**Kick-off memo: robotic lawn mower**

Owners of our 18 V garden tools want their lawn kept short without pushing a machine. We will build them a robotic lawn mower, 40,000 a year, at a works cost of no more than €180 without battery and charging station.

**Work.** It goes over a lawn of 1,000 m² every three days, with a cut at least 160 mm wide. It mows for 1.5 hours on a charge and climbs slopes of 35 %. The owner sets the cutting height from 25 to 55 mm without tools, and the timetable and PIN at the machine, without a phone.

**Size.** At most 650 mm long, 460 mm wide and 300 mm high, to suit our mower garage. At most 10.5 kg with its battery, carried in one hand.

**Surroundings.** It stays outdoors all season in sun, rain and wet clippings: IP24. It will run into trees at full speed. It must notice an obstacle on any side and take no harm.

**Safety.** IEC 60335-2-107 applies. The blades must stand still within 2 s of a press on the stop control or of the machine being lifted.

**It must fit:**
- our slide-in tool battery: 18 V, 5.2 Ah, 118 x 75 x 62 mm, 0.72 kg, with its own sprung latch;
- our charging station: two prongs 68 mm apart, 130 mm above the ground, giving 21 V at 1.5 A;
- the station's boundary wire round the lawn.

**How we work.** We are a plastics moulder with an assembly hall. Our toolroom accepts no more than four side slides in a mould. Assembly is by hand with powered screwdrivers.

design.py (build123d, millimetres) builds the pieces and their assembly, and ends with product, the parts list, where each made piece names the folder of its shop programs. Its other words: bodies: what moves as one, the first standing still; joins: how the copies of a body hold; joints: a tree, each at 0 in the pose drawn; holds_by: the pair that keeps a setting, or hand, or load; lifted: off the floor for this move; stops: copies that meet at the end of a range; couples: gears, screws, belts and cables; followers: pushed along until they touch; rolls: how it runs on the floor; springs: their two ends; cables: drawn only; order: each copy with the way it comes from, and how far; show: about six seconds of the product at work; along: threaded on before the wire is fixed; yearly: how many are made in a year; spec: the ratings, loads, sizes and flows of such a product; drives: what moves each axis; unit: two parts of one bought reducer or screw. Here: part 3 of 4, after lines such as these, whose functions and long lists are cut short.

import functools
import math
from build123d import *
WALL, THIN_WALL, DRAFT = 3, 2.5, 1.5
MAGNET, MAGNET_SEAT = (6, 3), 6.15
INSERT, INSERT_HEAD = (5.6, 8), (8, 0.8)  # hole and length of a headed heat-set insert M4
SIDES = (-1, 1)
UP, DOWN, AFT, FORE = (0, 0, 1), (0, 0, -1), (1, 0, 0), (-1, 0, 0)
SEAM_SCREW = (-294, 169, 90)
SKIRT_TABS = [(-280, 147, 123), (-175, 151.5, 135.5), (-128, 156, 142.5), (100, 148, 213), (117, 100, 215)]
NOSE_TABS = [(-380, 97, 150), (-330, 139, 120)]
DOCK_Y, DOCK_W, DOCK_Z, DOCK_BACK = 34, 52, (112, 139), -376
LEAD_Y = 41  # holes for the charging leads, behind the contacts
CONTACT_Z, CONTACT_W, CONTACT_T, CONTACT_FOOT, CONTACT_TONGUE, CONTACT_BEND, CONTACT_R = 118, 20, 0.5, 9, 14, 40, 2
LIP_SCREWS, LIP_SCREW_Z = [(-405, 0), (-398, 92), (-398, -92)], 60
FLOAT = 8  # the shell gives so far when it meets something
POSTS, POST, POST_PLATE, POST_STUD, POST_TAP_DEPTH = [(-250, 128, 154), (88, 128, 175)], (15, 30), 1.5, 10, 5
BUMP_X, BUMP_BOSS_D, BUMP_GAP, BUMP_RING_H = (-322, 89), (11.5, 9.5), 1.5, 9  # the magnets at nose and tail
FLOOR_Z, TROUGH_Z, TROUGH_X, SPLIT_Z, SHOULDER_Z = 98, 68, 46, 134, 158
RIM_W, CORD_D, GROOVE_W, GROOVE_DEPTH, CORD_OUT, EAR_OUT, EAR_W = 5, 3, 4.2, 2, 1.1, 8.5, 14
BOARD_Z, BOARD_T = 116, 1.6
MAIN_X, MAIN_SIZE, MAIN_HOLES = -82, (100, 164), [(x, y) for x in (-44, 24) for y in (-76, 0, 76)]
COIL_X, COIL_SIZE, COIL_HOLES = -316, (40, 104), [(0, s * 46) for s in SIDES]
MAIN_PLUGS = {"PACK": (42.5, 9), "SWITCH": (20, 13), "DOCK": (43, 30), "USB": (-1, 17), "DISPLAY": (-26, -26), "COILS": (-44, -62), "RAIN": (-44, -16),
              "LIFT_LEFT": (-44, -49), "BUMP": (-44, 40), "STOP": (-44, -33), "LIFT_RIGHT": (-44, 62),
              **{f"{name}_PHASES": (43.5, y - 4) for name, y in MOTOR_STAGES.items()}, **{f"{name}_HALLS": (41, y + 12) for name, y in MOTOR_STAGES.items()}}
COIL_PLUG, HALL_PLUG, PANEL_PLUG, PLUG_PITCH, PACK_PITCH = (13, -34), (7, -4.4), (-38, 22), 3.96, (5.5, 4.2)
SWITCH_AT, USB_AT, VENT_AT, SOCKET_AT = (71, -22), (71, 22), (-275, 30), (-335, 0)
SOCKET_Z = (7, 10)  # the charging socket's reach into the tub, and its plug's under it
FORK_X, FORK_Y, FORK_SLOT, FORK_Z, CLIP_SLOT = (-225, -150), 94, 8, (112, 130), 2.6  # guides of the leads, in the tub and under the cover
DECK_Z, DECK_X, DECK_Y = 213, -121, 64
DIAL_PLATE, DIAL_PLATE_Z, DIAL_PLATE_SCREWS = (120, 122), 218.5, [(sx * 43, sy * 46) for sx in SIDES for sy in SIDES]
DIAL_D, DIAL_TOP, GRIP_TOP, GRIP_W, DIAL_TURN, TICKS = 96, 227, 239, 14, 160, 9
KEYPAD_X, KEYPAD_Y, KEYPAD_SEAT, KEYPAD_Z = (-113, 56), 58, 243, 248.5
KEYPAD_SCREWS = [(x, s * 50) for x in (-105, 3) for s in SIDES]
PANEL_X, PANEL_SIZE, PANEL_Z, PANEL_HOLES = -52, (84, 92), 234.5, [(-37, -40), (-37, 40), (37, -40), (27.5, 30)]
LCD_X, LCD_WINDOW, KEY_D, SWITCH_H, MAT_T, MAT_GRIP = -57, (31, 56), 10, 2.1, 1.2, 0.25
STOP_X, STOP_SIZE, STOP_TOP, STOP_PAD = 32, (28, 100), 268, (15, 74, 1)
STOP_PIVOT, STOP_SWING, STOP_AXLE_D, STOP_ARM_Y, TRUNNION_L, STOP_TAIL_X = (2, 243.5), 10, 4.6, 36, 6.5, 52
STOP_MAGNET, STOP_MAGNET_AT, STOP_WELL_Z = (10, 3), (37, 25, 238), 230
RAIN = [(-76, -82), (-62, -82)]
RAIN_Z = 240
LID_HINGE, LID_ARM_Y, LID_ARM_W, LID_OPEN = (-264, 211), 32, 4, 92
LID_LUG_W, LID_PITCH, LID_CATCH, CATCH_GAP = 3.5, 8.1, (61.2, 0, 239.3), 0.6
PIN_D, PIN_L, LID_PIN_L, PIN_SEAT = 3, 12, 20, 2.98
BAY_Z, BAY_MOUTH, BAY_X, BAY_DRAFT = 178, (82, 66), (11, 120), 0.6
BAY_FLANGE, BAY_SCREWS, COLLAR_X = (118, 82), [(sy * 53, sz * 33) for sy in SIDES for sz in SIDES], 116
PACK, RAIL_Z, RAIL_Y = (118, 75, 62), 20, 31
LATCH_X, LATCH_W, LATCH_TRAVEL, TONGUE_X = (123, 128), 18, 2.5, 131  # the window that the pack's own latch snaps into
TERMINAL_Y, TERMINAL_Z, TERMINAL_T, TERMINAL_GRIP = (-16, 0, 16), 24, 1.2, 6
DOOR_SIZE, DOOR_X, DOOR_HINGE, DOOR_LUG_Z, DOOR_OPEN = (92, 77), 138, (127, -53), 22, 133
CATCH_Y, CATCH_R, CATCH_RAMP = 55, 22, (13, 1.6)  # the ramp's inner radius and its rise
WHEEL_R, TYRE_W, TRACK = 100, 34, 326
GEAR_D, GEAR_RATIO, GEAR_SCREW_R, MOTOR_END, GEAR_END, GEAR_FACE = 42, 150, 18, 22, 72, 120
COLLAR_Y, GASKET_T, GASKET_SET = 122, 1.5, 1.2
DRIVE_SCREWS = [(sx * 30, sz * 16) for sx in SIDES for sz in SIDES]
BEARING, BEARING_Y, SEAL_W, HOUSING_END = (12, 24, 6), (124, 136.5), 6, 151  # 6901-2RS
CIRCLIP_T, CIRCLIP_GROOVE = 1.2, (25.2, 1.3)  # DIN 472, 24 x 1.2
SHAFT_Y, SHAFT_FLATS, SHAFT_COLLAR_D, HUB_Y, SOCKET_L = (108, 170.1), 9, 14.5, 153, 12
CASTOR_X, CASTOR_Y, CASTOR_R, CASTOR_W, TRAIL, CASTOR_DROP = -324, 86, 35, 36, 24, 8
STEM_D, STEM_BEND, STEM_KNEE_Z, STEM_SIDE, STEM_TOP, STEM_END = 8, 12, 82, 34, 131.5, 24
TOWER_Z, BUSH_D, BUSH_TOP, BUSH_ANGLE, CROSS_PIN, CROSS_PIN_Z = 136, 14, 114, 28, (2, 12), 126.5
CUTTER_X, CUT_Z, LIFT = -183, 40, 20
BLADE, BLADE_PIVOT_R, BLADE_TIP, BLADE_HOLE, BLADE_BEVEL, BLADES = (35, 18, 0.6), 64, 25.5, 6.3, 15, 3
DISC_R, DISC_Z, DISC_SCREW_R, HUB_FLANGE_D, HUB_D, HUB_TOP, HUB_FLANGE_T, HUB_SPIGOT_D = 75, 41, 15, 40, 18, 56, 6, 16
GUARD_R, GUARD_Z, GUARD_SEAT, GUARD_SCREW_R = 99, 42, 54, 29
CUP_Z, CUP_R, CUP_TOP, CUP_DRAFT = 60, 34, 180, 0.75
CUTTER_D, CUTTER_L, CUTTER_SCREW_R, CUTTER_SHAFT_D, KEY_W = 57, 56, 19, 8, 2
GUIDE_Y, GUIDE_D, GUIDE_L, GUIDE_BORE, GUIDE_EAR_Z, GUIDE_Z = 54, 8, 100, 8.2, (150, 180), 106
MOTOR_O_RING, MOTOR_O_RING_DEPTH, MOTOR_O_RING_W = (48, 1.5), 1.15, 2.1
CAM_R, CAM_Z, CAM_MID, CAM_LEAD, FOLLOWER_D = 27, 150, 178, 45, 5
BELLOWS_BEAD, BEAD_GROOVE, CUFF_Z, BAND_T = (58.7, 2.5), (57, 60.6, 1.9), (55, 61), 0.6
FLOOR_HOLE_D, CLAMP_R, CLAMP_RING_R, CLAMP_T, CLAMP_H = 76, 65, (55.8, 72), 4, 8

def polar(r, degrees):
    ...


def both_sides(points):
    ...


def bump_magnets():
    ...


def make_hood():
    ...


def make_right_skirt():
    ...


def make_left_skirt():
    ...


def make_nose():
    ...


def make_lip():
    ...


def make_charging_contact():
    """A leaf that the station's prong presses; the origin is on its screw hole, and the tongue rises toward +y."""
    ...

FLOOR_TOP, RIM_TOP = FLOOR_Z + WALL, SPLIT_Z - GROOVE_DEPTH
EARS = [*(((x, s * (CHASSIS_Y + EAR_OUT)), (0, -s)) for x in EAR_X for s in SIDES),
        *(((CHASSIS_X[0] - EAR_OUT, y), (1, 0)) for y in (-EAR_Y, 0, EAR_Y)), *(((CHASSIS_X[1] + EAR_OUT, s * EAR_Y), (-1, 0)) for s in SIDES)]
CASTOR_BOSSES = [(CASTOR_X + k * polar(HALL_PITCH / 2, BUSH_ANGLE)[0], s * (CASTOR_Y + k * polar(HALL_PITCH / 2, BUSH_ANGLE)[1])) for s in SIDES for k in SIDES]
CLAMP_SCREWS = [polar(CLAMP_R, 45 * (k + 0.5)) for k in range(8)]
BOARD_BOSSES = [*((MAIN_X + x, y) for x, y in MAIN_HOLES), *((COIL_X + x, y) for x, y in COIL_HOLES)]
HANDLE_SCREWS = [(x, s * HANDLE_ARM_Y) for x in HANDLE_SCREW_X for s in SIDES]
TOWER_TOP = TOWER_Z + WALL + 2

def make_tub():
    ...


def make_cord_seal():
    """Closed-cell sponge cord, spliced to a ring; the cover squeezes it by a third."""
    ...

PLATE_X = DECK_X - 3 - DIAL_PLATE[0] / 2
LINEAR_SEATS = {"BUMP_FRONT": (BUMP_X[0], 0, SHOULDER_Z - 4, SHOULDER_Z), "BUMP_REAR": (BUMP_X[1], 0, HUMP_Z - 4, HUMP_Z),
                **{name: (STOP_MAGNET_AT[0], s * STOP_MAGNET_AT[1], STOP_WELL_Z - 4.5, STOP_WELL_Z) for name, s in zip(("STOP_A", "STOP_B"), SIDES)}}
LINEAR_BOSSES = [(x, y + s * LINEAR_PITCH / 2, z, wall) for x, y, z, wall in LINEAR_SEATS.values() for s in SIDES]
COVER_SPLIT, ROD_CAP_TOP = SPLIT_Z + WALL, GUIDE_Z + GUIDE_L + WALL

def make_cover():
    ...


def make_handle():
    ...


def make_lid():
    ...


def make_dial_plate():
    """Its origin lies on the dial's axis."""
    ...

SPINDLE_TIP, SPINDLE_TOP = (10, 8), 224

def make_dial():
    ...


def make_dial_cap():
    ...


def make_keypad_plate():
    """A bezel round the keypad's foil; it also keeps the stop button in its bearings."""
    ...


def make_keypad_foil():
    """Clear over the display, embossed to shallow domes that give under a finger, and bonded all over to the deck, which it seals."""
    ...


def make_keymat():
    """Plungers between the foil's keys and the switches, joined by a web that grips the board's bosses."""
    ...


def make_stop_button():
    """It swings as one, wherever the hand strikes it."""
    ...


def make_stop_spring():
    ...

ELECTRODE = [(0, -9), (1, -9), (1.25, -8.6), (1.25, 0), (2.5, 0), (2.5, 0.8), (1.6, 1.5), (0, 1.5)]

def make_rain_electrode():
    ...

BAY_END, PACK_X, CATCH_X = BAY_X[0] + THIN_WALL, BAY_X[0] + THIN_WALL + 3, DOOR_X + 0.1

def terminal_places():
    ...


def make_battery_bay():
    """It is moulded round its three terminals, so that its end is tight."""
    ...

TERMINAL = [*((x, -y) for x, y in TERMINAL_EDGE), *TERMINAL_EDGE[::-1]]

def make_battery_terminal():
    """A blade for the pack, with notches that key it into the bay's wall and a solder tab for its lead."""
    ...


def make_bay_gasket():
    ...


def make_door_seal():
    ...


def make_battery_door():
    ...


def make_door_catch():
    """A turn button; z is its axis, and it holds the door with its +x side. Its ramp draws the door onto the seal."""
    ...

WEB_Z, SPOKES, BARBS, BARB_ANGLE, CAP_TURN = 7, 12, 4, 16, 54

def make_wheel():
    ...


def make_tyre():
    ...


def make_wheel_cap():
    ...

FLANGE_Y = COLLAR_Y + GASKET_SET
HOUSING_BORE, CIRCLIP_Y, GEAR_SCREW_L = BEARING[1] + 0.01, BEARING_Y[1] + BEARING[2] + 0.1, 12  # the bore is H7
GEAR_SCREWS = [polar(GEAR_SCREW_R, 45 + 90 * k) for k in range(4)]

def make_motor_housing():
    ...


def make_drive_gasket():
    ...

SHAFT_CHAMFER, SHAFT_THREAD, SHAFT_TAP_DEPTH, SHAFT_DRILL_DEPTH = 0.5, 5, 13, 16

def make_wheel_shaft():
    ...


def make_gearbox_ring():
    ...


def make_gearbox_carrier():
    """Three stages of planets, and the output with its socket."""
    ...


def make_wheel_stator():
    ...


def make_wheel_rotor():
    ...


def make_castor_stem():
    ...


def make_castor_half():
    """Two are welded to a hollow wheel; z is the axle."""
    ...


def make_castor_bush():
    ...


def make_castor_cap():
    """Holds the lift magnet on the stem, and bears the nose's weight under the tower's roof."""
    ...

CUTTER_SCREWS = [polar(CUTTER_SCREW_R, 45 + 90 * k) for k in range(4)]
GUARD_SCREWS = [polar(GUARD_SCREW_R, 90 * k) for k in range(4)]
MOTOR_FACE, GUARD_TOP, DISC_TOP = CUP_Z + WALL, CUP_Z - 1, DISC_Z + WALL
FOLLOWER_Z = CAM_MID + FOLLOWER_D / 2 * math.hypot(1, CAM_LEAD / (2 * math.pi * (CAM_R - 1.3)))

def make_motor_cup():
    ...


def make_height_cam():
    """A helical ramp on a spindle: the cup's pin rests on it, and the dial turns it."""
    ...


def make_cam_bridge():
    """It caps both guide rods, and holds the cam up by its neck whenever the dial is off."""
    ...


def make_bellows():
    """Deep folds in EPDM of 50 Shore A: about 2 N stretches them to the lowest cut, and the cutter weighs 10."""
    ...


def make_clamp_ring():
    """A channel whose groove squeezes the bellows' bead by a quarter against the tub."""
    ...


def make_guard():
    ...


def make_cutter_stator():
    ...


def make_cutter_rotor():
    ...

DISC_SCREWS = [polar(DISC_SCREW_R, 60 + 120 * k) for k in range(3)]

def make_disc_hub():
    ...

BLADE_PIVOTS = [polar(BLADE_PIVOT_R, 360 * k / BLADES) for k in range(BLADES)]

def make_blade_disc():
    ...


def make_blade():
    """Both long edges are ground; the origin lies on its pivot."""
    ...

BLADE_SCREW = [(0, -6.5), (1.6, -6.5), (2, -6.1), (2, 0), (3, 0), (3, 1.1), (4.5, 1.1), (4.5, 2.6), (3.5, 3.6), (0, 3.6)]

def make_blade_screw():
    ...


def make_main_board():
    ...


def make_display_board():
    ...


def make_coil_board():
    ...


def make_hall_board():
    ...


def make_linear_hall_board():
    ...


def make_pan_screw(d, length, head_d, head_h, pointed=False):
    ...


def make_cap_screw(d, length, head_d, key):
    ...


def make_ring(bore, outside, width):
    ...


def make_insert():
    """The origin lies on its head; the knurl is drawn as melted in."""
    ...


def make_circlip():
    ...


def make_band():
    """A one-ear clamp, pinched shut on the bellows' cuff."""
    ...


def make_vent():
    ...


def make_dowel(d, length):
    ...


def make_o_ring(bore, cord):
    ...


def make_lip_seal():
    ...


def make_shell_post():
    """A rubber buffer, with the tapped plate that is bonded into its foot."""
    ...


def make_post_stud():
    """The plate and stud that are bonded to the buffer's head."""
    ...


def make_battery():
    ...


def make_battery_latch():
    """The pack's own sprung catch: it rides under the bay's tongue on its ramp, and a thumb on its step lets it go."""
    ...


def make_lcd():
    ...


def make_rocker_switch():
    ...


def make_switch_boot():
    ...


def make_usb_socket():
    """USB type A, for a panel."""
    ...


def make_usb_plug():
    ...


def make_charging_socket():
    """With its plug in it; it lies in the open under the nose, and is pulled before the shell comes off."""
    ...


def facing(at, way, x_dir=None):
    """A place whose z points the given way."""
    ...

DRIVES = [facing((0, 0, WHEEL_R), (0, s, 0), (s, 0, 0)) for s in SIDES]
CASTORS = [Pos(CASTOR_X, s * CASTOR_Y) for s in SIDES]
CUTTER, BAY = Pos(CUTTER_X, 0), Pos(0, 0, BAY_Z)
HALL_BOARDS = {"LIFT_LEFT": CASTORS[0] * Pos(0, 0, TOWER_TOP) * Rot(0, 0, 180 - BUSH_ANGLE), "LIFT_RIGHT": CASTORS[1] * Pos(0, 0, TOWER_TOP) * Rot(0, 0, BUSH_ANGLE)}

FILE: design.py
LINEAR_BOARDS = {name: facing((x, y, z), DOWN, (0, math.copysign(1, x), 0)) for name, (x, y, z, _) in LINEAR_SEATS.items()}

if __name__ == "__main__":
    screw, short_screw, small_screw = make_pan_screw(3.9, 13, 7.4, 3.24, True), make_pan_screw(3.9, 9.5, 7.4, 3.24, True), make_pan_screw(2.9, 9.5, 5.5, 2.41, True)
    small_short_screw, m4_motor_screw = make_pan_screw(2.9, 8, 5.5, 2.41, True), make_pan_screw(4, 10, 8, 3.1)
    m4_screw, m4_short_screw, m5_screw, m3_screw = make_pan_screw(4, 12, 8, 3.1), make_pan_screw(4, 8, 8, 3.1), make_pan_screw(5, 12, 9.5, 3.7), make_cap_screw(3, GEAR_SCREW_L, 5.5, 2.5)
    washer, heavy_washer, wide_washer, push_on, insert = make_ring(4.3, 9, 0.8), make_ring(4.3, 12, 1.6), make_ring(5.3, 15, 1.2), make_ring(STEM_D - 0.09, 15, 1.3), make_insert()
    inner_ring, outer_ring = make_ring(BEARING[0], 15.8, BEARING[2]), make_ring(15.9, BEARING[1], BEARING[2])
    hinge_pin, lid_pin, guide_rod, magnet = make_dowel(PIN_D, PIN_L), make_dowel(PIN_D, LID_PIN_L), make_dowel(GUIDE_D, GUIDE_L), make_ring(0, *MAGNET)
    contact, post, electrode, terminal = make_charging_contact(), make_shell_post(), make_rain_electrode(), make_battery_terminal()
    post_stud, stop_magnet, linear_board, circlip = make_post_stud(), make_ring(0, *STOP_MAGNET), make_linear_hall_board(), make_circlip()
    wheel, tyre, wheel_cap, housing, drive_gasket, shaft, lip_seal = make_wheel(), make_tyre(), make_wheel_cap(), make_motor_housing(), make_drive_gasket(), make_wheel_shaft(), make_lip_seal()
    gearbox_ring, carrier, wheel_stator, wheel_rotor = make_gearbox_ring(), make_gearbox_carrier(), make_wheel_stator(), make_wheel_rotor()
    stem, castor_half, castor_bush, castor_cap = make_castor_stem(), make_castor_half(), make_castor_bush(), make_castor_cap()
    blade, blade_screw, hall_board, spring_pin = make_blade(), make_blade_screw(), make_hall_board(), make_ring(1.2, CROSS_PIN[0] + 0.04, CROSS_PIN[1])
    assembly = Compound(children=[
        Location() * make_tub(),  # Chassis tub-1
        Location() * make_cover(),  # Chassis cover-1
        Pos(0, 0, RIM_TOP + CORD_D / 2) * make_cord_seal(),  # Cord seal-1
        *[Pos(x, y, COVER_SPLIT) * screw for (x, y), _ in EARS],  # Cover screw
        Location() * make_handle(),  # Carrying handle-1
        *[facing((x, y, FLOOR_Z - WALL), DOWN) * screw for x, y in HANDLE_SCREWS],  # Handle screw
        facing((*SWITCH_AT, FLOOR_Z), DOWN, AFT) * make_rocker_switch(),  # Main switch-1
        facing((*SWITCH_AT, FLOOR_Z), DOWN, AFT) * make_switch_boot(),  # Switch boot-1
        facing((*USB_AT, FLOOR_Z), DOWN, AFT) * make_usb_socket(),  # USB socket-1
        facing((*USB_AT, FLOOR_Z), DOWN, AFT) * make_usb_plug(),  # USB plug-1
        facing((*VENT_AT, FLOOR_Z), DOWN) * make_vent(),  # Vent plug-1
        facing((*SOCKET_AT, FLOOR_Z), DOWN) * make_charging_socket(),  # Charging socket-1

        Location() * make_hood(),  # Hood-1
        Location() * make_left_skirt(),  # Left skirt-1
        Location() * make_right_skirt(),  # Right skirt-1
        Location() * make_nose(),  # Nose-1
        Location() * make_lip(),  # Nose lip-1
        *[facing((x, y, z - WALL), DOWN) * screw for x, y, z in both_sides(SKIRT_TABS + NOSE_TABS)],  # Hood screw
        *[facing((x, y, z - THIN_WALL), DOWN) * screw for x, y, z in both_sides([SEAM_SCREW])],  # Seam screw
        *[facing((x + WALL, y, LIP_SCREW_Z), AFT) * screw for x, y in LIP_SCREWS],  # Lip screw
        *[facing((DOCK_BACK, s * DOCK_Y, CONTACT_Z), FORE, (0, -1, 0)) * contact for s in SIDES],  # Charging contact
        *[facing((DOCK_BACK - CONTACT_T, s * DOCK_Y, CONTACT_Z), FORE) * small_screw for s in SIDES],  # Contact screw
        *[Pos(x, y, z + POST[1]) * insert for x, y, z in both_sides(POSTS)],  # Hood insert
        *[Pos(at) * magnet for at in bump_magnets()],  # Bump magnet
        *[Pos(p) * post for p in both_sides(POSTS)],  # Shell post
        *[Pos(p) * post_stud for p in both_sides(POSTS)],  # Post stud
        *[facing((x, y, z - WALL), DOWN) * washer for x, y, z in both_sides(POSTS)],  # Post washer
        *[facing((x, y, z - WALL - 0.8), DOWN) * m4_short_screw for x, y, z in both_sides(POSTS)],  # Post screw

        Location() * make_lid(),  # Lid-1
        *[facing((LID_HINGE[0], s * LID_ARM_Y - LID_PIN_L / 2, LID_HINGE[1]), (0, 1, 0)) * lid_pin for s in SIDES],  # Lid pin
        *[Pos(LID_CATCH) * Pos(0, 0, z) * magnet for z in (-MAGNET[1], CATCH_GAP)],  # Lid magnet
        CUTTER * make_dial_plate(),  # Dial plate-1
        *[Pos(PLATE_X + x, y, DECK_Z + THIN_WALL) * small_screw for x, y in DIAL_PLATE_SCREWS],  # Dial plate screw
        CUTTER * make_dial(),  # Height dial-1
        CUTTER * Pos(0, 0, GRIP_TOP) * make_dial_cap(),  # Dial cap-1
        CUTTER * Pos(0, 0, SPINDLE_TOP + WALL) * screw,  # Dial screw-1
        CUTTER * Pos(0, 0, DECK_Z + 1.25) * make_o_ring(26, 2.5),  # Dial O-ring-1
        Location() * make_keypad_plate(),  # Keypad plate-1
        Location() * make_keypad_foil(),  # Keypad foil-1
        Location() * make_keymat(),  # Keymat-1
        *[Pos(x, y, KEYPAD_SEAT + THIN_WALL) * small_screw for x, y in KEYPAD_SCREWS],  # Keypad screw
        Pos(PANEL_X, 0, PANEL_Z) * make_display_board(),  # Display board-1
        Pos(LCD_X, 0, PANEL_Z + BOARD_T) * make_lcd(),  # LCD-1
        *[facing((PANEL_X + x, y, PANEL_Z), DOWN) * small_short_screw for x, y in PANEL_HOLES],  # Display screw
        Pos(STOP_X, 0) * make_stop_button(),  # Stop button-1
        *[Pos(at) * stop_magnet for at in both_sides([STOP_MAGNET_AT])],  # Stop magnet
        Pos(STOP_X, 0, STOP_WELL_Z) * make_stop_spring(),  # Stop spring-1
        *[Pos(x, y, RAIN_Z) * electrode for x, y in RAIN],  # Rain electrode

        BAY * make_battery_bay(),  # Battery bay-1
        facing((COLLAR_X + GASKET_SET - GASKET_T, 0, BAY_Z), AFT, (0, 1, 0)) * make_bay_gasket(),  # Bay gasket-1
        *[facing((BAY_X[1], y, BAY_Z + z), AFT) * screw for y, z in BAY_SCREWS],  # Bay screw
        *[BAY * place * terminal for place in terminal_places()],  # Battery terminal
        facing((BAY_X[1], 0, BAY_Z), AFT, (0, 1, 0)) * make_door_seal(),  # Door seal-1
        BAY * make_battery(),  # Battery-1
        BAY * make_battery_latch(),  # Battery latch-1
        BAY * make_battery_door(),  # Battery door-1
        *[Pos(*DOOR_HINGE, BAY_Z + s * (DOOR_LUG_Z - 2.5) - PIN_L / 2) * hinge_pin for s in SIDES],  # Door pin
        facing((CATCH_X, CATCH_Y, BAY_Z), AFT, (0, -1, 0)) * make_door_catch(),  # Door catch-1
        facing((CATCH_X - 0.45, CATCH_Y, BAY_Z), AFT) * make_o_ring(6.5, 1.5),  # Catch O-ring-1
        facing((CATCH_X + 2.9, CATCH_Y, BAY_Z), AFT) * washer,  # Catch washer-1
        facing((CATCH_X + 3.7, CATCH_Y, BAY_Z), AFT) * screw,  # Catch screw-1

        *[d * housing for d in DRIVES],  # Motor housing
        *[d * Pos(0, 0, FLANGE_Y - GASKET_T) * drive_gasket for d in DRIVES],  # Drive gasket
        *[d * Pos(x, y, FLANGE_Y + WALL) * screw for d in DRIVES for x, y in DRIVE_SCREWS],  # Drive screw
        *[d * gearbox_ring for d in DRIVES],  # Gearbox ring
        *[d * carrier for d in DRIVES],  # Gearbox carrier
        *[d * wheel_stator for d in DRIVES],  # Wheel motor stator
        *[d * wheel_rotor for d in DRIVES],  # Wheel motor rotor
        *[d * Pos(x, y, FLANGE_Y + WALL) * m3_screw for d in DRIVES for x, y in GEAR_SCREWS],  # Gearbox screw, thread lock
        *[d * shaft for d in DRIVES],  # Wheel shaft
        *[d * Pos(0, 0, y) * inner_ring for d in DRIVES for y in BEARING_Y],  # Bearing inner ring
        *[d * Pos(0, 0, y) * outer_ring for d in DRIVES for y in BEARING_Y],  # Bearing outer ring
        *[d * Pos(0, 0, CIRCLIP_Y + 0.05) * circlip for d in DRIVES],  # Bearing circlip
        *[d * Pos(0, 0, HOUSING_END - SEAL_W) * lip_seal for d in DRIVES],  # Shaft seal
        *[d * Pos(0, 0, TRACK / 2) * wheel for d in DRIVES],  # Drive wheel
        *[d * Pos(0, 0, TRACK / 2) * tyre for d in DRIVES],  # Tyre
        *[d * Pos(0, 0, TRACK / 2) * Rot(0, 0, CAP_TURN) * wheel_cap for d in DRIVES],  # Wheel cap
        *[d * Pos(0, 0, SHAFT_Y[1]) * wide_washer for d in DRIVES],  # Wheel washer
        *[d * Pos(0, 0, SHAFT_Y[1] + 1.2) * m5_screw for d in DRIVES],  # Wheel screw, thread lock

        *[c * stem for c in CASTORS],  # Castor stem
        *[c * Rot(0, 0, s * BUSH_ANGLE) * castor_bush for c, s in zip(CASTORS, SIDES)],  # Castor bush
        *[c * castor_cap for c in CASTORS],  # Castor cap
        *[c * Pos(0, 0, STEM_TOP) * magnet for c in CASTORS],  # Lift magnet
        *[c * facing((-CROSS_PIN[1] / 2, 0, CROSS_PIN_Z), AFT) * spring_pin for c in CASTORS],  # Castor pin
        *[c * facing((TRAIL, 0, CASTOR_R), (0, s, 0), AFT) * castor_half for c in CASTORS for s in SIDES],  # Castor wheel half
        *[c * facing((TRAIL, s * (CASTOR_W / 2 + 0.3), CASTOR_R), (0, s, 0)) * push_on for c in CASTORS for s in SIDES],  # Push-on washer
        *[facing((x, y, FLOOR_Z - WALL), DOWN) * screw for x, y in CASTOR_BOSSES],  # Bush screw

        *[CUTTER * Pos(0, s * GUIDE_Y, GUIDE_Z) * guide_rod for s in SIDES],  # Guide rod
        CUTTER * make_motor_cup(),  # Motor cup-1
        CUTTER * facing((CAM_R - 3, 0, FOLLOWER_Z), AFT) * make_dowel(FOLLOWER_D, 20),  # Follower pin-1
        CUTTER * make_height_cam(),  # Height cam-1
        CUTTER * make_cam_bridge(),  # Cam bridge-1
        CUTTER * Pos(0, 0, MOTOR_FACE - MOTOR_O_RING_DEPTH + MOTOR_O_RING[1] / 2) * make_o_ring(*MOTOR_O_RING),  # Motor O-ring-1
        CUTTER * make_cutter_stator(),  # Cutter motor stator-1
        CUTTER * make_cutter_rotor(),  # Cutter motor rotor-1
        CUTTER * make_bellows(),  # Bellows-1
        CUTTER * make_band(),  # Bellows band-1
        CUTTER * make_clamp_ring(),  # Clamp ring-1
        *[CUTTER * facing((x, y, FLOOR_Z - CLAMP_T), DOWN) * screw for x, y in CLAMP_SCREWS],  # Clamp screw
        *[CUTTER * facing((x, y, CUP_Z), DOWN) * washer for x, y in CUTTER_SCREWS],  # Cutter motor washer
        *[CUTTER * facing((x, y, CUP_Z - 0.8), DOWN) * m4_motor_screw for x, y in CUTTER_SCREWS],  # Cutter motor screw, thread lock
        CUTTER * make_guard(),  # Blade guard-1
        *[CUTTER * facing((x, y, GUARD_SEAT - THIN_WALL), DOWN) * short_screw for x, y in GUARD_SCREWS],  # Guard screw
        CUTTER * make_disc_hub(),  # Disc hub-1
        CUTTER * Pos(0, 0, DISC_Z - 1.6) * heavy_washer,  # Hub washer-1
        CUTTER * facing((0, 0, DISC_Z - 1.6), DOWN) * m4_screw,  # Hub screw, thread lock-1
        CUTTER * make_blade_disc(),  # Blade disc-1
        *[CUTTER * facing((x, y, DISC_Z), DOWN) * m4_short_screw for x, y in DISC_SCREWS],  # Disc screw, thread lock
        *[CUTTER * Pos(x, y, DISC_Z) * insert for x, y in BLADE_PIVOTS],  # Blade insert
        *[CUTTER * Rot(0, 0, 360 * k / BLADES) * Pos(BLADE_PIVOT_R, 0, DISC_Z - 1.1) * blade for k in range(BLADES)],  # Blade

        *[CUTTER * facing((x, y, DISC_Z), DOWN) * blade_screw for x, y in BLADE_PIVOTS],  # Blade screw, thread lock

        Pos(MAIN_X, 0, BOARD_Z) * make_main_board(),  # Main board-1
        Pos(COIL_X, 0, BOARD_Z) * make_coil_board(),  # Coil board-1
        *[Pos(x, y, BOARD_Z + BOARD_T) * short_screw for x, y in BOARD_BOSSES],  # Board screw
        *[place * hall_board for place in HALL_BOARDS.values()],  # Hall board
        *[Pos(x, y, TOWER_TOP + BOARD_T) * short_screw for x, y in CASTOR_BOSSES],  # Hall screw
        *[place * linear_board for place in LINEAR_BOARDS.values()],  # Linear Hall board
        *[facing((x, y, z - BOARD_T), DOWN) * small_short_screw for x, y, z, _ in LINEAR_BOSSES],  # Linear board screw
    ])


def copies(name, first, last=None):
    """Names of copies 1 to first, or first to last."""
    return [f"{name}-{k}" for k in (range(first, last + 1) if last else range(1, first + 1))]


def made(name, material, finish, **more):
    return name, {"folder": name.split(",")[0].lower().replace(" ", "_"), "material": material, "finish": finish, **more}


def bought(what, *names, **more):
    return [(name, {"bought": what, **more}) for name in names]


def put(names, way=None, travel=30):
    return {"put": [names] if isinstance(names, str) else list(names), **({"from": way, "travel": travel} if way else {})}


def tapped(d, pitch, places, z0, z1):
    return [{"male": False, "d": d, "pitch": pitch, "from": [x, y, z0], "to": [x, y, z1]} for x, y in places]


RED, DARK, BLACK, STAINLESS = "#d81418 plastic", "#3a3c40 plastic", "#1c1d1f plastic", "stainless steel"
GEARMOTOR = f"brushless planetary gearbox motor {GEAR_D} mm, {GEAR_RATIO}:1, 18 V 20 W 4500 rpm, with Hall encoder"
CUTTER_MOTOR = f"brushless motor {CUTTER_D} mm, 18 V 50 W 3400 rpm, with Hall encoder and shaft seal"
BATTERY = "slide-in lithium-ion battery pack 18 V 5.2 Ah, with protection, thermistor and a sprung latch"
BUFFER = f"rubber-metal buffer {POST[0]} x {POST[1]}, type B, M4, 45 Shore A, stainless ends"
LEFT_RIGHT = [("left", 1, -1), ("right", 2, 1)]


def drive_steps(side, n, s):
    out, inward = (0, s, 0), (0, -s, 0)
    rings = lambda k: [f"Bearing inner ring-{2 * n - 2 + k}", f"Bearing outer ring-{2 * n - 2 + k}"]
    return [{"group": f"{side} shaft", "steps": [put(f"Wheel shaft-{n}"), put(rings(1), inward), put(rings(2), out, 35)]},
            {"group": f"{side} drive", "steps": [
                put(f"Motor housing-{n}"), put(f"@{side} shaft", out, 50), put(f"Bearing circlip-{n}", out, 35), put(f"Shaft seal-{n}", out),
                put([f"{piece}-{n}" for piece in ("Gearbox ring", "Gearbox carrier", "Wheel motor stator", "Wheel motor rotor")], inward),
                put(copies("Gearbox screw, thread lock", 4 * n - 3, 4 * n), out, 40), put(f"Drive gasket-{n}", inward, 110)]},
            put(f"@{side} drive", out, 110), put(copies("Drive screw", 4 * n - 3, 4 * n), out)]


def castor_steps(side, n, s):
    axle = (0, -1, 0)
    return [{"group": f"{side} castor cap", "steps": [put(f"Castor cap-{n}"), put(f"Lift magnet-{n}", DOWN)]},
            {"group": f"{side} castor", "steps": [put(f"Castor stem-{n}"), put(f"Castor bush-{n}", UP, 45), put(f"@{side} castor cap", UP), put(f"Castor pin-{n}", AFT, 15),
                                                  put(f"Push-on washer-{2 * n}", axle, 48)]},
            put(f"@{side} castor", DOWN, 45), put(copies("Bush screw", 2 * n - 1, 2 * n), DOWN, 14),
            {"group": f"{side} castor wheel", "steps": [put(f"Castor wheel half-{2 * n - 1}"), put(f"Castor wheel half-{2 * n}", (0, 1, 0))]},
            put(f"@{side} castor wheel", axle, 45), put(f"Push-on washer-{2 * n - 1}", axle, 10)]


def wheel_steps(side, n, s):
    out = (0, s, 0)
    # The tyre is moulded onto the wheel, not slid on
    return [{"group": f"{side} wheel", "steps": [put(f"Drive wheel-{n}"), put(f"Tyre-{n}", (0, -s, 0), 40)]},
            put(f"@{side} wheel", out), put(f"Wheel washer-{n}", out), put(f"Wheel screw, thread lock-{n}", out), put(f"Wheel cap-{n}", out)]


def hinge(name, on, at, axis, **more):
    return {"name": name, "type": "hinge", "on": on, "moves": name, "at": list(at), "axis": list(axis), **more}


def slide(name, at, axis, travel, **more):
    return {"name": name, "type": "slide", "on": "chassis", "moves": name, "at": list(at), "axis": list(axis), "range": travel, **more}


def cable(d, colour, *points):
    """Through points (place, direction) of the chassis, or (body, place, direction)."""
    return {"d": d, "finish": f"{colour} rubber", "through": [[p[0] if len(p) == 3 else "chassis", [round(v, 1) for v in p[-2]], [round(v, 2) for v in p[-1]]] for p in points]}


def into_plug(name, dx=0.0, dy=0.0, rise=20, lean=(0, 0)):
    """A lead's last points: over a plug of the main board, and down into it."""
    x, y, z = MAIN_X + MAIN_PLUGS[name][0] + dx, MAIN_PLUGS[name][1] + dy, BOARD_Z + BOARD_T
    return [((x - lean[0] * rise, y - lean[1] * rise, z + rise), (*lean, 0) if any(lean) else DOWN), ((x, y, z + 1), DOWN)]


def mouth_of(board, dx=0.0):
    """Where a lead leaves the plug of a Hall board, and which way."""
    mouth = board * Pos(HALL_PLUG[0] + dx, HALL_PLUG[1] - 2, BOARD_T + 2)
    return tuple(mouth.position), tuple((mouth * Pos(0, -1)).position - mouth.position)


def through_forks(s, dy, dz):
    """A lead's points in the tub's two guides on one side, from the nose aft."""
    return [((x + dx, s * FORK_Y + dy, FORK_Z[0] + dz), AFT) for x in FORK_X for dx in (-4, 4)]


def service_loop(x, y, r, first, last, start=90, quarters=4, way=1):
    """Slack in a lead of the cover, which hangs in a coil; with it the cover lifts 130 while all is plugged in."""
    fall = (first - last) / quarters
    return [((x + polar(r, a)[0], y + polar(r, a)[1], first - fall * k), (*polar(1, a + 90 * way), -fall / (r * math.pi / 2))) for k in range(quarters + 1) for a in [start + 90 * way * k]]


def lift_leads(name, s):
    """Supply, signal and return of a castor's Hall board."""
    return [cable(1.1, colour, mouth_of(HALL_BOARDS[name], 1.25 * k), ((CASTOR_X + 45, s * 74 + 1.2 * k, 142), (1, 0.2 * s, -0.3)), *through_forks(s, 1.5 * k, 8),
                  *into_plug(name, dy=2 * k, lean=(0.3, -s))) for k, colour in zip((-1, 0, 1), ("red", "white", "black"))]


def linear_leads(name, plug, s, pitch, *points, rise=26):
    """Supply, signal and return of a linear Hall board, to one half of a six-way plug."""
    return [cable(1.1, colour, mouth_of(LINEAR_BOARDS[name], 1.25 * k), *(((x, y, z + 1.2 * k), way) for (x, y, z), way in points), *into_plug(plug, dy=pitch * (1.5 * s + k), rise=rise))
            for k, colour in zip((-1, 0, 1), ("red", "white", "black"))]


def motor_leads(name, s):
    """Phases and Hall encoder of a wheel motor."""
    return [cable(d, colour, ((x, s * MOTOR_END, WHEEL_R + 6), (0, -s, 0)), ((x, s * 7, WHEEL_R + 21), UP), ((x - 5, s * 21, WHEEL_R + 35), (-0.6, s, 0)), *into_plug(f"{name}_{plug}", lean=(-0.6, s * 0.6)))
            for d, colour, plug, x in ((3.5, "black", "PHASES", 6), (2.5, "grey", "HALLS", -2))]


def cutter_lead(d, colour, plug, y):
    """It leaves the cup by its slot, and loops round to follow the cutting height."""
    top = MOTOR_FACE + CUTTER_L
    return cable(d, colour, ("cutting height", (CUTTER_X - 14, y, top + 1), (-1, 0, 0.4)), ("cutting height", (CUTTER_X - 42, y, top + 8), FORE), ((CUTTER_X - 78 - y, -38, 132), (0, -1, 0)),
                 ((CUTTER_X - 30, -80 - y, 138), AFT), ((MAIN_X - 20, -62 - y, 146), (1, 0.5, 0)), *into_plug(f"CUT_{plug}", rise=24, lean=(0.8, 0.6)))


def charging_leads(s, colour):
    """From a nose contact down to the plug, and from the socket to the main board."""
    (x, y), low = SOCKET_AT, FLOOR_Z - SOCKET_Z[1]
    return [cable(1.8, colour, ("shell", (DOCK_BACK, s * LEAD_Y, CONTACT_Z), AFT), ("shell", (DOCK_BACK + 4, s * LEAD_Y, CONTACT_Z), AFT), ("shell", (DOCK_BACK + 12, s * LEAD_Y, CONTACT_Z - 10), DOWN),
                  ((x - 22, s * 16, low), (0.3, -0.6 * s, -0.7)), ((x - 8, y + 1.5 * s, low - 8), AFT), ((x, y + 1.5 * s, low), UP)),
            cable(1.8, colour, ((x, y + 1.5 * s, FLOOR_Z + SOCKET_Z[0]), UP), ((x + 7, y + 1.5 * s, FLOOR_Z + 13.5), AFT), ((x + 60, 50 + s, FLOOR_Z + 16), (1, 1, 0)), *through_forks(1, 1.5 * s, 3),
                  ((MAIN_X - 20, 84 + s, 138), (1, -0.6, 0.2)), *into_plug("DOCK", dy=1.25 * s, lean=(0.8, -0.5)))]


# Rails: the pack gives 18 V, 6 A lasting, through a 10 A fuse, the main switch and a MOSFET that the power key turns on and the controller holds.
# That rail or the station, each through a diode, feeds a step-down converter of 5 V, 1 A; regulators make 3.3 V, 0.3 A and 12 V for the gate drivers.
# The station gives 21 V, 1.5 A, through the nose contacts (plus is the left one), the charging socket, a 3 A fuse, a diode and the charge switch; it wakes the controller over an empty pack.
# Each wheel motor (1.5 A, 2.3 A peak) has a 5 A bridge chip on the main board, and the cutter (3.5 A, 7 A peak, 20 A braking) six MOSFETs of 60 V and 10 milliohms;
# each has a phase cable, and a cable for its Hall encoder (5 V). They brake through their bridges, and there is no holding brake.
# The stop button has two linear Hall boards (3.3 V). Each must read 5 to 18 mT, and reads 9 at rest and 31 pressed: a press, a lost magnet or any broken core
# clears a latch that brakes all three motors, and only a new start sets it again.
# The castors' Hall boards (3.3 V) see 15 mT up and 3 dropped. Both dropped for 0.2 s brake the cutter; the wheels stay with the controller, so that it can back away.
# The two bump boards read 20 mT with the shell centred and 15 when it has given 3, whichever way it is struck.
# They, the coil board, display board, rain electrodes, pack thermistor and USB socket each have a cable to an input of the controller.
# Every stop, lift and bump magnet is fitted with its north pole toward its board, whose sensor lies on the far side.
# Only like leads share a plug housing: the three motors' and the two castors'.
CABLES = [
    *(cable(d, colour, ((BAY_END + TERMINAL[0][0], y, BAY_Z + TERMINAL_Z), FORE), *service_loop(-44, -14, 29 + y / 5, BAY_Z + 22, 162, quarters=3),
            *into_plug("PACK", i * PACK_PITCH[0] / 2, j * PACK_PITCH[1] / 2, rise=24))
      for d, colour, y, (i, j) in zip((2.4, 1.4, 2.4), ("black", "yellow", "red"), TERMINAL_Y, ((-1, -1), (1, -1), (-1, 1)))),
    *(cable(2.4, "red", ((SWITCH_AT[0] + 3 * s, SWITCH_AT[1], FLOOR_Z + 17), UP), ((SWITCH_AT[0] - 20, SWITCH_AT[1] + 4 + 1.5 * s, 132), (-1, 0.2, 0)), ((-15, -1.5 + 1.5 * s, 136), (-1, 0.1, 0)),
            *into_plug("SWITCH", dx=s * PLUG_PITCH / 2, rise=22, lean=(-0.7, 0.6))) for s in SIDES),
    cable(3.5, "black", ((*USB_AT, FLOOR_Z + 22), UP), ((USB_AT[0] - 18, USB_AT[1] + 4, 135), FORE), ((-15, 34, 138), FORE), *into_plug("USB", rise=24, lean=(-0.9, -0.3))),
    *motor_leads("LEFT", -1), *motor_leads("RIGHT", 1), cutter_lead(3.5, "black", "PHASES", 2), cutter_lead(2.5, "grey", "HALLS", -2),
    cable(4, "grey", ((PANEL_X + PANEL_PLUG[0], PANEL_PLUG[1], PANEL_Z - 1), DOWN), *service_loop(-94, 4, 24, 204, 164, 180), *into_plug("DISPLAY", rise=20)),
    *(cable(1.1, colour, ((COIL_X + COIL_PLUG[0], COIL_PLUG[1] + dy, BOARD_Z + BOARD_T + 1), UP), ((COIL_X + 28, dy - 48, 134), (1, -1, 0)), *through_forks(-1, dy * 0.7, 4),
            *into_plug("COILS", dy=dy, rise=16, lean=(0.3, 1))) for dy, colour in zip((-3, -1, 1, 3), ("red", "white", "yellow", "black"))),
    *lift_leads("LIFT_LEFT", -1), *lift_leads("LIFT_RIGHT", 1),
    *linear_leads("BUMP_FRONT", "BUMP", 1, 2.5, ((BUMP_X[0] + 45, 45, 149), (0.6, 1, 0)), *(((x + dx, FORK_Y + 5, SHOULDER_Z - 6), AFT) for x in FORK_X for dx in (-4, 4)),
                  ((-120, 92, 150), (1, -0.3, 0)), ((-84, 66, 152), (0.2, -1, 0.3)), *service_loop(-104, 50, 20, 166, 180, 0, way=-1)),
    *linear_leads("BUMP_REAR", "BUMP", -1, 2.5, ((55, 12, 216.5), FORE), ((5, 30, 216.5), (-1, 0.6, 0)), *service_loop(-42, 46, 24, 208, 172)),
    *(lead for name, s in zip(("STOP_A", "STOP_B"), SIDES)
      for lead in linear_leads(name, "STOP", s, 2, ((-10, -14 + 10 * s, 220), (-1, -0.3 - 0.3 * s, 0)), *service_loop(-94, -50, 22 + 1.5 * s, 208, 162), rise=22)),
    *(cable(1.2, "blue", ((x, y, RAIN_Z + ELECTRODE[0][1]), DOWN), *service_loop(-58, -58, 16 + s, 212, 172, 270, 6), *into_plug("RAIN", dy=s, rise=26)) for (x, y), s in zip(RAIN, SIDES)),
    *charging_leads(-1, "red"), *charging_leads(1, "black"),
]

product = {
    "name": "Robotic lawn mower",
    "yearly": 40000,
    "pieces": dict([
        made("Hood", "ASA", RED), made("Nose lip", "ASA", RED), made("Stop button", "ASA", RED), made("Door catch", "ASA", RED),
        made("Left skirt", "ASA", DARK), made("Right skirt", "ASA", DARK), made("Nose", "ASA", DARK), made("Carrying handle", "ASA", DARK),
        made("Chassis tub", "ASA", BLACK), made("Chassis cover", "ASA", BLACK), made("Lid", "PC", "#24262a smoked clear plastic"),
        made("Dial plate", "ASA", BLACK), made("Height dial", "ASA", BLACK), made("Dial cap", "rubber EPDM", "dark grey rubber"), made("Keypad plate", "ASA", BLACK),
        made("Keymat", "silicone", "dark grey rubber"), made("Keypad foil", "PC", "clear"), made("Stop spring", "stainless steel 304", STAINLESS), made("Rain electrode", "stainless steel 304", STAINLESS),
        made("Battery bay", "PC-ABS V0", BLACK), made("Battery door", "ASA", DARK), made("Battery terminal", "brass C260", "tin"), made("Bay gasket", "rubber EPDM", "black rubber"),
        made("Door seal", "foam", "black rubber"), made("Charging contact", "phosphor bronze", "nickel"),
        made("Drive wheel", "PP-GF30", BLACK), made("Tyre", "TPE", "black rubber"), made("Wheel cap", "ASA", "#d2d4d6 plastic"),
        made("Motor housing", "aluminium A380", "aluminium"), made("Drive gasket", "rubber EPDM", "black rubber"),
        made("Wheel shaft", "stainless steel 303", STAINLESS, threads=tapped(SHAFT_THREAD, 0.8, [(0, 0)], SHAFT_Y[1], SHAFT_Y[1] - SHAFT_TAP_DEPTH)),
        made("Castor stem", "stainless steel 304", STAINLESS), made("Castor wheel half", "PP", BLACK), made("Castor bush", "acetal (POM)", BLACK), made("Castor cap", "acetal (POM)", "white plastic"),
        made("Motor cup", "PBT-GF30", BLACK), made("Height cam", "acetal (POM)", "white plastic"), made("Bellows", "rubber EPDM", "black rubber"), made("Clamp ring", "PP-GF30", BLACK), made("Cam bridge", "PP-GF30", BLACK),
        made("Blade guard", "PP", BLACK), made("Blade disc", "PA6-GF30", BLACK), made("Blade", "stainless steel 420", STAINLESS),
        made("Disc hub", "aluminium 6061-T6", "aluminium", threads=tapped(4, 0.7, DISC_SCREWS, DISC_TOP, DISC_TOP + HUB_FLANGE_T)),
        made("Blade screw, thread lock", "stainless steel 304", STAINLESS, threads=[{"male": True, "d": 4, "pitch": 0.7, "from": [0, 0, -0.7], "to": [0, 0, BLADE_SCREW[0][1]]}]),
        *(made(name, "FR4", "green") for name in ("Main board", "Display board", "Coil board", "Hall board", "Linear Hall board")),
        *bought("TAPPING 3.9x13", "Cover screw", "Handle screw", "Hood screw", "Seam screw", "Lip screw", "Dial screw", "Bay screw", "Catch screw", "Drive screw", "Bush screw", "Clamp screw", finish=STAINLESS),
        *bought("TAPPING 3.9x9.5", "Board screw", "Hall screw", "Guard screw", finish=STAINLESS),
        *bought("TAPPING 2.9x9.5", "Contact screw", "Dial plate screw", "Keypad screw", finish=STAINLESS), *bought("TAPPING 2.9x8", "Display screw", "Linear board screw", finish=STAINLESS),
        *bought(f"self-sealing socket screw M3 x {GEAR_SCREW_L}, with an O-ring under its head", "Gearbox screw, thread lock", finish=STAINLESS, material="stainless steel 304", grams=1,
                threads=[{"male": True, "d": 3, "pitch": 0.5, "from": [0, 0, 0], "to": [0, 0, -GEAR_SCREW_L]}]),
        *bought("ISO7045 M4x12", "Hub screw, thread lock", finish=STAINLESS), *bought("ISO7045 M4x10", "Cutter motor screw, thread lock", finish=STAINLESS),
        *bought("ISO7045 M4x8", "Disc screw, thread lock", "Post screw", finish=STAINLESS), *bought("ISO7045 M5x12", "Wheel screw, thread lock", finish=STAINLESS),
        *bought("ISO7089 M4", "Post washer", "Catch washer", "Cutter motor washer", finish=STAINLESS),
        *bought(f"headed heat-set insert M4 x {INSERT[1]}, 6.3 over its knurl, for a {INSERT[0]} hole", "Blade insert", "Hood insert", finish="brass", material="brass C360", grams=1.1,
                threads=tapped(4, 0.7, [(0, 0)], 0, INSERT[1])),
        *bought(f"circlip for bores DIN 472 {BEARING[1]} x {CIRCLIP_T}", "Bearing circlip", finish="blackened steel", material="spring steel", grams=1.4, flexible=True),
        *bought("stepless one-ear clamp 71 x 5", "Bellows band", finish=STAINLESS, material="stainless steel 304", grams=6, flexible=True),
        *bought("heavy washer DIN 7349 M4", "Hub washer", finish=STAINLESS, material="stainless steel 304", grams=1.2),
        *bought("wide washer DIN 9021 M5", "Wheel washer", finish=STAINLESS, material="stainless steel 304", grams=1.4),
        *bought(f"spring pin ISO 8752 {CROSS_PIN[0]} x {CROSS_PIN[1]}", "Castor pin", finish=STAINLESS, material="stainless spring steel 301", grams=0.2),
        *bought("push-on washer for an 8 mm shaft", "Push-on washer", finish=STAINLESS, material="stainless steel 304", grams=0.6),
        *bought(f"knurled hinge pin {PIN_D} x {PIN_L} for plastics", "Door pin", finish=STAINLESS, material="stainless steel 303", grams=0.7),
        *bought(f"knurled hinge pin {PIN_D} x {LID_PIN_L} for plastics", "Lid pin", finish=STAINLESS, material="stainless steel 303", grams=1.1),
        *bought(f"ISO2338 {GUIDE_D}x{GUIDE_L}", "Guide rod"),
        *bought(f"half-knurled pin {FOLLOWER_D} x 20 for plastics", "Follower pin", finish=STAINLESS, material="stainless steel 303", grams=3),
        *bought("sealed ball bearing 6901-2RS, 12 x 24 x 6", "Bearing inner ring", "Bearing outer ring", finish="steel", material="bearing steel 100Cr6", grams=5.5),
        *bought("radial shaft seal 12 x 24 x 6", "Shaft seal", finish="black rubber", material="rubber NBR", grams=3),
        # The dial's O-ring is fitted with silicone grease
        *bought("ORING 26x2.5", "Dial O-ring", material="rubber EPDM"), *bought("ORING 48x1.5", "Motor O-ring", material="rubber EPDM"), *bought("ORING 6.5x1.5", "Catch O-ring", material="rubber EPDM"),
        *bought(f"round cord of closed-cell EPDM sponge {CORD_D} mm, spliced", "Cord seal", finish="black rubber", material="foam", grams=5),
        *bought(f"MAGNET {MAGNET[0]}x{MAGNET[1]}", "Lift magnet", "Bump magnet", "Lid magnet"), *bought(f"MAGNET {STOP_MAGNET[0]}x{STOP_MAGNET[1]}", "Stop magnet"),
        *bought(BUFFER, "Shell post", finish="black rubber", material="rubber CR", grams=8, threads=tapped(4, 0.7, [(0, 0)], 0, POST_TAP_DEPTH)),
        *bought(BUFFER, "Post stud", finish=STAINLESS, material="stainless steel 304", grams=3, threads=[{"male": True, "d": 4, "pitch": 0.7, "from": [0, 0, POST[1]], "to": [0, 0, POST[1] + POST_STUD]}]),
        *bought(GEARMOTOR, "Gearbox ring", finish="steel", material="steel C45", grams=240, threads=tapped(3, 0.5, GEAR_SCREWS, GEAR_FACE, GEAR_FACE - 7)),
        *bought(GEARMOTOR, "Gearbox carrier", finish="steel", material="steel C45", grams=170),
        *bought(GEARMOTOR, "Wheel motor stator", finish="blackened steel", material="steel C45", grams=290),
        *bought(GEARMOTOR, "Wheel motor rotor", finish="steel", material="steel C45", grams=70),
        *bought(CUTTER_MOTOR, "Cutter motor stator", finish="blackened steel", material="steel C45", grams=520, threads=tapped(4, 0.7, CUTTER_SCREWS, MOTOR_FACE, MOTOR_FACE + 8)),
        *bought(CUTTER_MOTOR, "Cutter motor rotor", finish="steel", material="steel C45", grams=180, threads=tapped(4, 0.7, [(0, 0)], DISC_Z + 0.5, DISC_Z + 11.5)),
        *bought(BATTERY, "Battery", finish=BLACK, material="PC-ABS", grams=714), *bought(BATTERY, "Battery latch", finish=RED, material="PC-ABS", grams=6),
        *bought("graphic LCD module 128 x 64, SPI, 3.3 V, green backlight", "LCD", finish="#6fa22c plastic", material="glass", grams=22),
        *bought("SWITCH rocker", "Main switch"),
        *bought("weather boot for a rocker switch 21 x 15", "Switch boot", finish="black rubber", material="silicone", grams=1),
        *bought("USB type A panel socket, snap-in, with its gasket", "USB socket", finish=BLACK, material="PA6", grams=12),
        *bought("dust plug for USB type A", "USB plug", finish="black rubber", material="silicone", grams=1),
        *bought("snap-in vent plug with a PTFE membrane", "Vent plug", finish=BLACK, material="PA6", grams=0.5),
        *bought("sealed two-pole panel socket and plug, 5 A, snap-in with its gasket, for a 10 mm hole", "Charging socket", finish=BLACK, material="PA6", grams=4),
    ]),
    "bodies": {
        "chassis": ["Chassis tub-1"],
        "shell": ["Hood-1", "Left skirt-1", "Right skirt-1", "Nose-1", "Nose lip-1", *copies("Bump magnet", 2), *copies("Hood screw", 14), *copies("Seam screw", 2), *copies("Lip screw", 3),
                  *copies("Charging contact", 2), *copies("Contact screw", 2), *copies("Hood insert", 4), *copies("Post stud", 4)],
        **{f"{side} wheel": [*(f"{piece}-{n}" for piece in ("Drive wheel", "Tyre", "Wheel cap", "Wheel washer", "Wheel screw, thread lock", "Wheel shaft", "Gearbox carrier")), *copies("Bearing inner ring", 2 * n - 1, 2 * n)] for side, n, _ in LEFT_RIGHT},
        **{f"{side} rotor": [f"Wheel motor rotor-{n}"] for side, n, _ in LEFT_RIGHT},
        **{f"{side} castor": [f"Castor stem-{n}", f"Castor cap-{n}", f"Castor pin-{n}", f"Lift magnet-{n}", *copies("Push-on washer", 2 * n - 1, 2 * n)] for side, n, _ in LEFT_RIGHT},
        **{f"{side} castor wheel": copies("Castor wheel half", 2 * n - 1, 2 * n) for side, n, _ in LEFT_RIGHT},
        "cutting height": ["Motor cup-1", "Motor O-ring-1", "Follower pin-1", "Cutter motor stator-1", "Blade guard-1", "Bellows-1", "Bellows band-1",
                           *copies("Cutter motor screw, thread lock", 4), *copies("Cutter motor washer", 4), *copies("Guard screw", 4)],
        "disc": ["Cutter motor rotor-1", "Disc hub-1", "Hub washer-1", "Hub screw, thread lock-1", "Blade disc-1", *copies("Disc screw, thread lock", 3), *copies("Blade insert", BLADES), *copies("Blade screw, thread lock", BLADES)],
        **{f"blade {k + 1}": [f"Blade-{k + 1}"] for k in range(BLADES)},
        "dial": ["Height dial-1", "Height cam-1", "Dial screw-1", "Dial cap-1"],
        "lid": ["Lid-1", "Lid magnet-2", *copies("Lid pin", 2)],
        "stop button": ["Stop button-1", *copies("Stop magnet", 2)],
        "door": ["Battery door-1"],
        "catch": ["Door catch-1"],
        "battery": ["Battery-1"],
        "battery latch": ["Battery latch-1"],
    },
    "joins": [
        ["Main switch-1", "Chassis tub-1", "snap"], ["USB socket-1", "Chassis tub-1", "snap"], ["USB plug-1", "USB socket-1", "press"], ["Vent plug-1", "Chassis tub-1", "snap"],
        *([f"{name}-{k}", host, "glue"] for name, host in (("Bump magnet", "Hood-1"), ("Stop magnet", "Stop button-1")) for k in (1, 2)),
        ["Dial cap-1", "Height dial-1", "press"], ["Follower pin-1", "Motor cup-1", "press"],
        ["Lid magnet-1", "Chassis cover-1", "glue"], ["Lid magnet-2", "Lid-1", "glue"], ["Switch boot-1", "Main switch-1", "press"], ["Charging socket-1", "Chassis tub-1", "snap"],
        *([copy, "Battery bay-1", "overmould"] for copy in copies("Battery terminal", 3)),
        ["Keymat-1", "Chassis cover-1", "press"], ["Door seal-1", "Battery bay-1", "glue"], ["Keypad foil-1", "Chassis cover-1", "glue"], ["LCD-1", "Display board-1", "solder"], ["Bellows band-1", "Bellows-1", "clamp"],
        # Hinge pins and electrodes hold by their knurls, and the inserts are set hot
        *([copy, host, "press"] for name, count, host in (("Lid pin", 2, "Lid-1"), ("Door pin", 2, "Battery bay-1"), ("Rain electrode", 2, "Chassis cover-1"),
                                                          ("Blade insert", BLADES, "Blade disc-1"), ("Hood insert", 4, "Hood-1")) for copy in copies(name, count)),
        *(pair for _, n, _ in LEFT_RIGHT for pair in (
            [f"Tyre-{n}", f"Drive wheel-{n}", "overmould"], [f"Wheel cap-{n}", f"Drive wheel-{n}", "snap"], [f"Shaft seal-{n}", f"Motor housing-{n}", "press"],
            *([ring, f"Wheel shaft-{n}", "press"] for ring in copies("Bearing inner ring", 2 * n - 1, 2 * n)),
            [f"Bearing circlip-{n}", f"Motor housing-{n}", "snap"],
            [f"Castor pin-{n}", f"Castor stem-{n}", "press"], [*copies("Castor wheel half", 2 * n - 1, 2 * n), "weld"],
            # The claws of a push-on washer bite into the stem
            *([clip, f"Castor stem-{n}", "press"] for clip in copies("Push-on washer", 2 * n - 1, 2 * n)))),
    ],
    "joints": [
        *(joint for side, n, s in LEFT_RIGHT for joint in (
            hinge(f"{side} wheel", "chassis", (0, s * BEARING_Y[1], WHEEL_R), (0, -1, 0)),
            hinge(f"{side} rotor", "chassis", (0, s * GEAR_END, WHEEL_R), (0, -1, 0)),
            {"name": f"{side} castor", "type": "turn-slide", "on": "chassis", "moves": f"{side} castor", "at": [CASTOR_X, s * CASTOR_Y, BUSH_TOP], "axis": list(UP), "range": [-CASTOR_DROP, 0], "lifted": True, "holds_by": "load"},
            hinge(f"{side} castor wheel", f"{side} castor", (CASTOR_X + TRAIL, s * CASTOR_Y, CASTOR_R), (0, -1, 0)))),
        hinge("dial", "chassis", (CUTTER_X, 0, DECK_Z), UP, range=[-DIAL_TURN, DIAL_TURN], holds_by=["Dial O-ring-1", "Height dial-1"]),
        slide("cutting height", (CUTTER_X, GUIDE_Y, GUIDE_EAR_Z[0]), UP, [-LIFT, LIFT]),
        hinge("disc", "cutting height", (CUTTER_X, 0, MOTOR_FACE), UP),
        *(hinge(f"blade {k + 1}", "disc", (CUTTER_X + x, y, CUT_Z), UP) for k, (x, y) in enumerate(BLADE_PIVOTS)),
        # The shell floats sideways too, by about 6; the joint gives only the shift along the mower
        slide("shell", (POSTS[0][0], -POSTS[0][1], POSTS[0][2] + POST[1] / 2), AFT, [-FLOAT, FLOAT]),
        hinge("lid", "chassis", (LID_HINGE[0], 0, LID_HINGE[1]), (0, -1, 0), range=[0, LID_OPEN], holds_by="hand"),
        hinge("stop button", "chassis", (STOP_PIVOT[0], 0, STOP_PIVOT[1]), (0, 1, 0), range=[0, STOP_SWING]),
        hinge("catch", "chassis", (DOOR_X, CATCH_Y, BAY_Z), AFT, holds_by=["Catch O-ring-1", "Door catch-1"]),
        hinge("door", "chassis", (*DOOR_HINGE, BAY_Z), DOWN, range=[0, DOOR_OPEN], after={"catch": 180}, holds_by="hand"),
        slide("battery", (PACK_X, 0, BAY_Z + RAIL_Z), AFT, [0, 150], after={"catch": 180, "door": 100, "battery latch": LATCH_TRAVEL}, comes_out=True),
        {**slide("battery latch", (LATCH_X[0], 0, BAY_Z + PACK[2] / 2), DOWN, [0, LATCH_TRAVEL], holds_by=["Battery latch-1", "Battery-1"]), "on": "battery"},
    ],
    "stops": [
        {"joint": "dial", "at": -DIAL_TURN, "between": ["Height dial-1", "Dial plate-1"]}, {"joint": "dial", "at": DIAL_TURN, "between": ["Height dial-1", "Dial plate-1"]},
        {"joint": "lid", "at": 0, "between": ["Lid-1", "Chassis cover-1"]}, {"joint": "lid", "at": LID_OPEN, "between": ["Lid-1", "Chassis cover-1"]},
        {"joint": "shell", "at": -FLOAT, "between": ["Hood-1", "Chassis cover-1"]}, {"joint": "shell", "at": FLOAT, "between": ["Hood-1", "Chassis cover-1"]},
        {"joint": "stop button", "at": 0, "between": ["Stop button-1", "Keypad plate-1"]}, {"joint": "stop button", "at": STOP_SWING, "between": ["Stop button-1", "Chassis cover-1"]},
    ],
    "couples": [{"follows": f"{side} rotor", "drive": f"{side} wheel", "ratio": GEAR_RATIO, "between": [f"Wheel motor rotor-{n}", f"Gearbox carrier-{n}"], "unit": True} for side, n, _ in LEFT_RIGHT],
    "followers": [{"joint": "cutting height", "between": ["Follower pin-1", "Height cam-1"], "toward": -1}],
    "springs": [
        {"copy": "Stop spring-1", "from": ["chassis", [STOP_X, 0, STOP_WELL_Z]], "to": ["stop button", [STOP_X, 0, STOP_TOP - THIN_WALL]]},
        *({"copy": f"Shell post-{k + 1}", "from": ["chassis", [x, y, z]], "to": ["shell", [x, y, z + POST[1] - POST_PLATE]]} for k, (x, y, z) in enumerate(both_sides(POSTS))),
        {"copy": "Bellows-1", "from": ["chassis", [CUTTER_X, 0, FLOOR_Z]], "to": ["cutting height", [CUTTER_X, 0, CUFF_Z[0]]]},
    ],
    "drives": [
        *({"joint": f"{side} wheel", "by": [f"Wheel motor stator-{n}", f"Wheel motor rotor-{n}"], "rated": 3, "peak": 4.5, "speed": 180} for side, n, _ in LEFT_RIGHT),
        {"joint": "disc", "by": ["Cutter motor stator-1", "Cutter motor rotor-1"], "rated": 0.14, "peak": 0.3, "speed": 20400},
    ],
    "rolls": {"along": list(FORE), "wheels": [*([f"{side} wheel", f"Tyre-{n}"] for side, n, _ in LEFT_RIGHT), *([f"{side} castor wheel", *copies("Castor wheel half", 2 * n - 1, 2 * n)] for side, n, _ in LEFT_RIGHT)]},
    "cables": CABLES,
    "order": [
        put("Chassis tub-1"), put(copies("Guide rod", 2), UP), put(["Main switch-1", "USB socket-1", "Vent plug-1", "Charging socket-1"], DOWN), put(["USB plug-1", "Switch boot-1"], DOWN),
        put("Carrying handle-1", DOWN), put(copies("Handle screw", 4), DOWN),
        *(step for side in LEFT_RIGHT for step in castor_steps(*side)),
        {"group": "cutter", "steps": [
            put("Motor cup-1"), put("Motor O-ring-1", UP, 130), put(["Cutter motor stator-1", "Cutter motor rotor-1"], UP, 150), put(copies("Cutter motor washer", 4), DOWN),
            put(copies("Cutter motor screw, thread lock", 4), DOWN), put("Height cam-1", UP, 45), put("Follower pin-1", AFT), put("Cam bridge-1", FORE, 50)]},
        put("@cutter", UP, 170), put("Bellows-1", DOWN, 60), put("Bellows band-1", DOWN), put("Clamp ring-1", DOWN, 60), put(copies("Clamp screw", len(CLAMP_SCREWS)), DOWN),
        put("Blade guard-1", DOWN), put(copies("Guard screw", 4), DOWN),
        *(step for side in LEFT_RIGHT for step in drive_steps(*side)),
        put(["Main board-1", "Coil board-1", *copies("Hall board", 2)], UP, 100), put([*copies("Board screw", len(BOARD_BOSSES)), *copies("Hall screw", 4)], UP), put("Cord seal-1", UP, 100),
        {"group": "display", "steps": [put("Display board-1"), put("LCD-1", UP)]},
        {"group": "stop button", "steps": [put("Stop button-1"), put(copies("Stop magnet", 2), DOWN)]},
        # The terminals stand in the bay's mould, and are not pushed in
        {"group": "bay", "steps": [put("Battery bay-1"), put(copies("Battery terminal", 3), AFT, 130), put("Bay gasket-1", FORE, 160), put("Door seal-1", AFT)]},
        {"group": "cover", "steps": [
            put("Chassis cover-1"), put(copies("Linear Hall board", 4), DOWN, 100), put(copies("Linear board screw", len(LINEAR_BOSSES)), DOWN), put([*copies("Rain electrode", 2), "Lid magnet-1"], UP),
            put("Keymat-1", DOWN, 120), put("@display", DOWN, 120), put(copies("Display screw", 4), DOWN), put("Keypad foil-1", UP),
            put("@bay", AFT, 160), put(copies("Bay screw", 4), AFT), put("Stop spring-1", UP), put("@stop button", UP, 40), put("Keypad plate-1", UP, 40), put(copies("Keypad screw", 4), UP),
            put("Dial plate-1", UP), put(copies("Dial plate screw", 4), UP)]},
        put("@cover", UP, 100), put(copies("Cover screw", len(EARS)), UP),
        put("Dial O-ring-1", UP), put("Height dial-1", UP), put("Dial screw-1", UP), put("Dial cap-1", UP),
        {"group": "lid", "steps": [put("Lid-1"), put("Lid magnet-2", DOWN)]}, put("@lid", UP, 70), *(put(f"Lid pin-{n}", (0, s, 0), 22) for _, n, s in LEFT_RIGHT),
        put("Disc hub-1", DOWN), put("Hub washer-1", DOWN), put("Hub screw, thread lock-1", DOWN),
        {"group": "disc", "steps": [put("Blade disc-1"), put(copies("Blade insert", BLADES), DOWN), put(copies("Blade", BLADES), DOWN), put(copies("Blade screw, thread lock", BLADES), DOWN)]},
        put("@disc", DOWN), put(copies("Disc screw, thread lock", 3), DOWN),
        *(step for side in LEFT_RIGHT for step in wheel_steps(*side)),
        # The pack goes in as one, and its latch ducks under the tongue
        put("Battery-1", AFT, 150), {"put": ["Battery latch-1"], "path": [[0, 0, -LATCH_TRAVEL], [30, 0, 0]]},
        put("Battery door-1", AFT), put("Door pin-1", DOWN, 14), put("Door pin-2", UP, 14),
        put("Catch O-ring-1", AFT), put("Door catch-1", AFT), put("Catch washer-1", AFT), put("Catch screw-1", AFT),
        {"group": "nose", "steps": [put("Nose-1"), put("Nose lip-1", FORE), put(copies("Lip screw", 3), AFT), put(copies("Charging contact", 2), FORE, 40), put(copies("Contact screw", 2), FORE, 40)]},
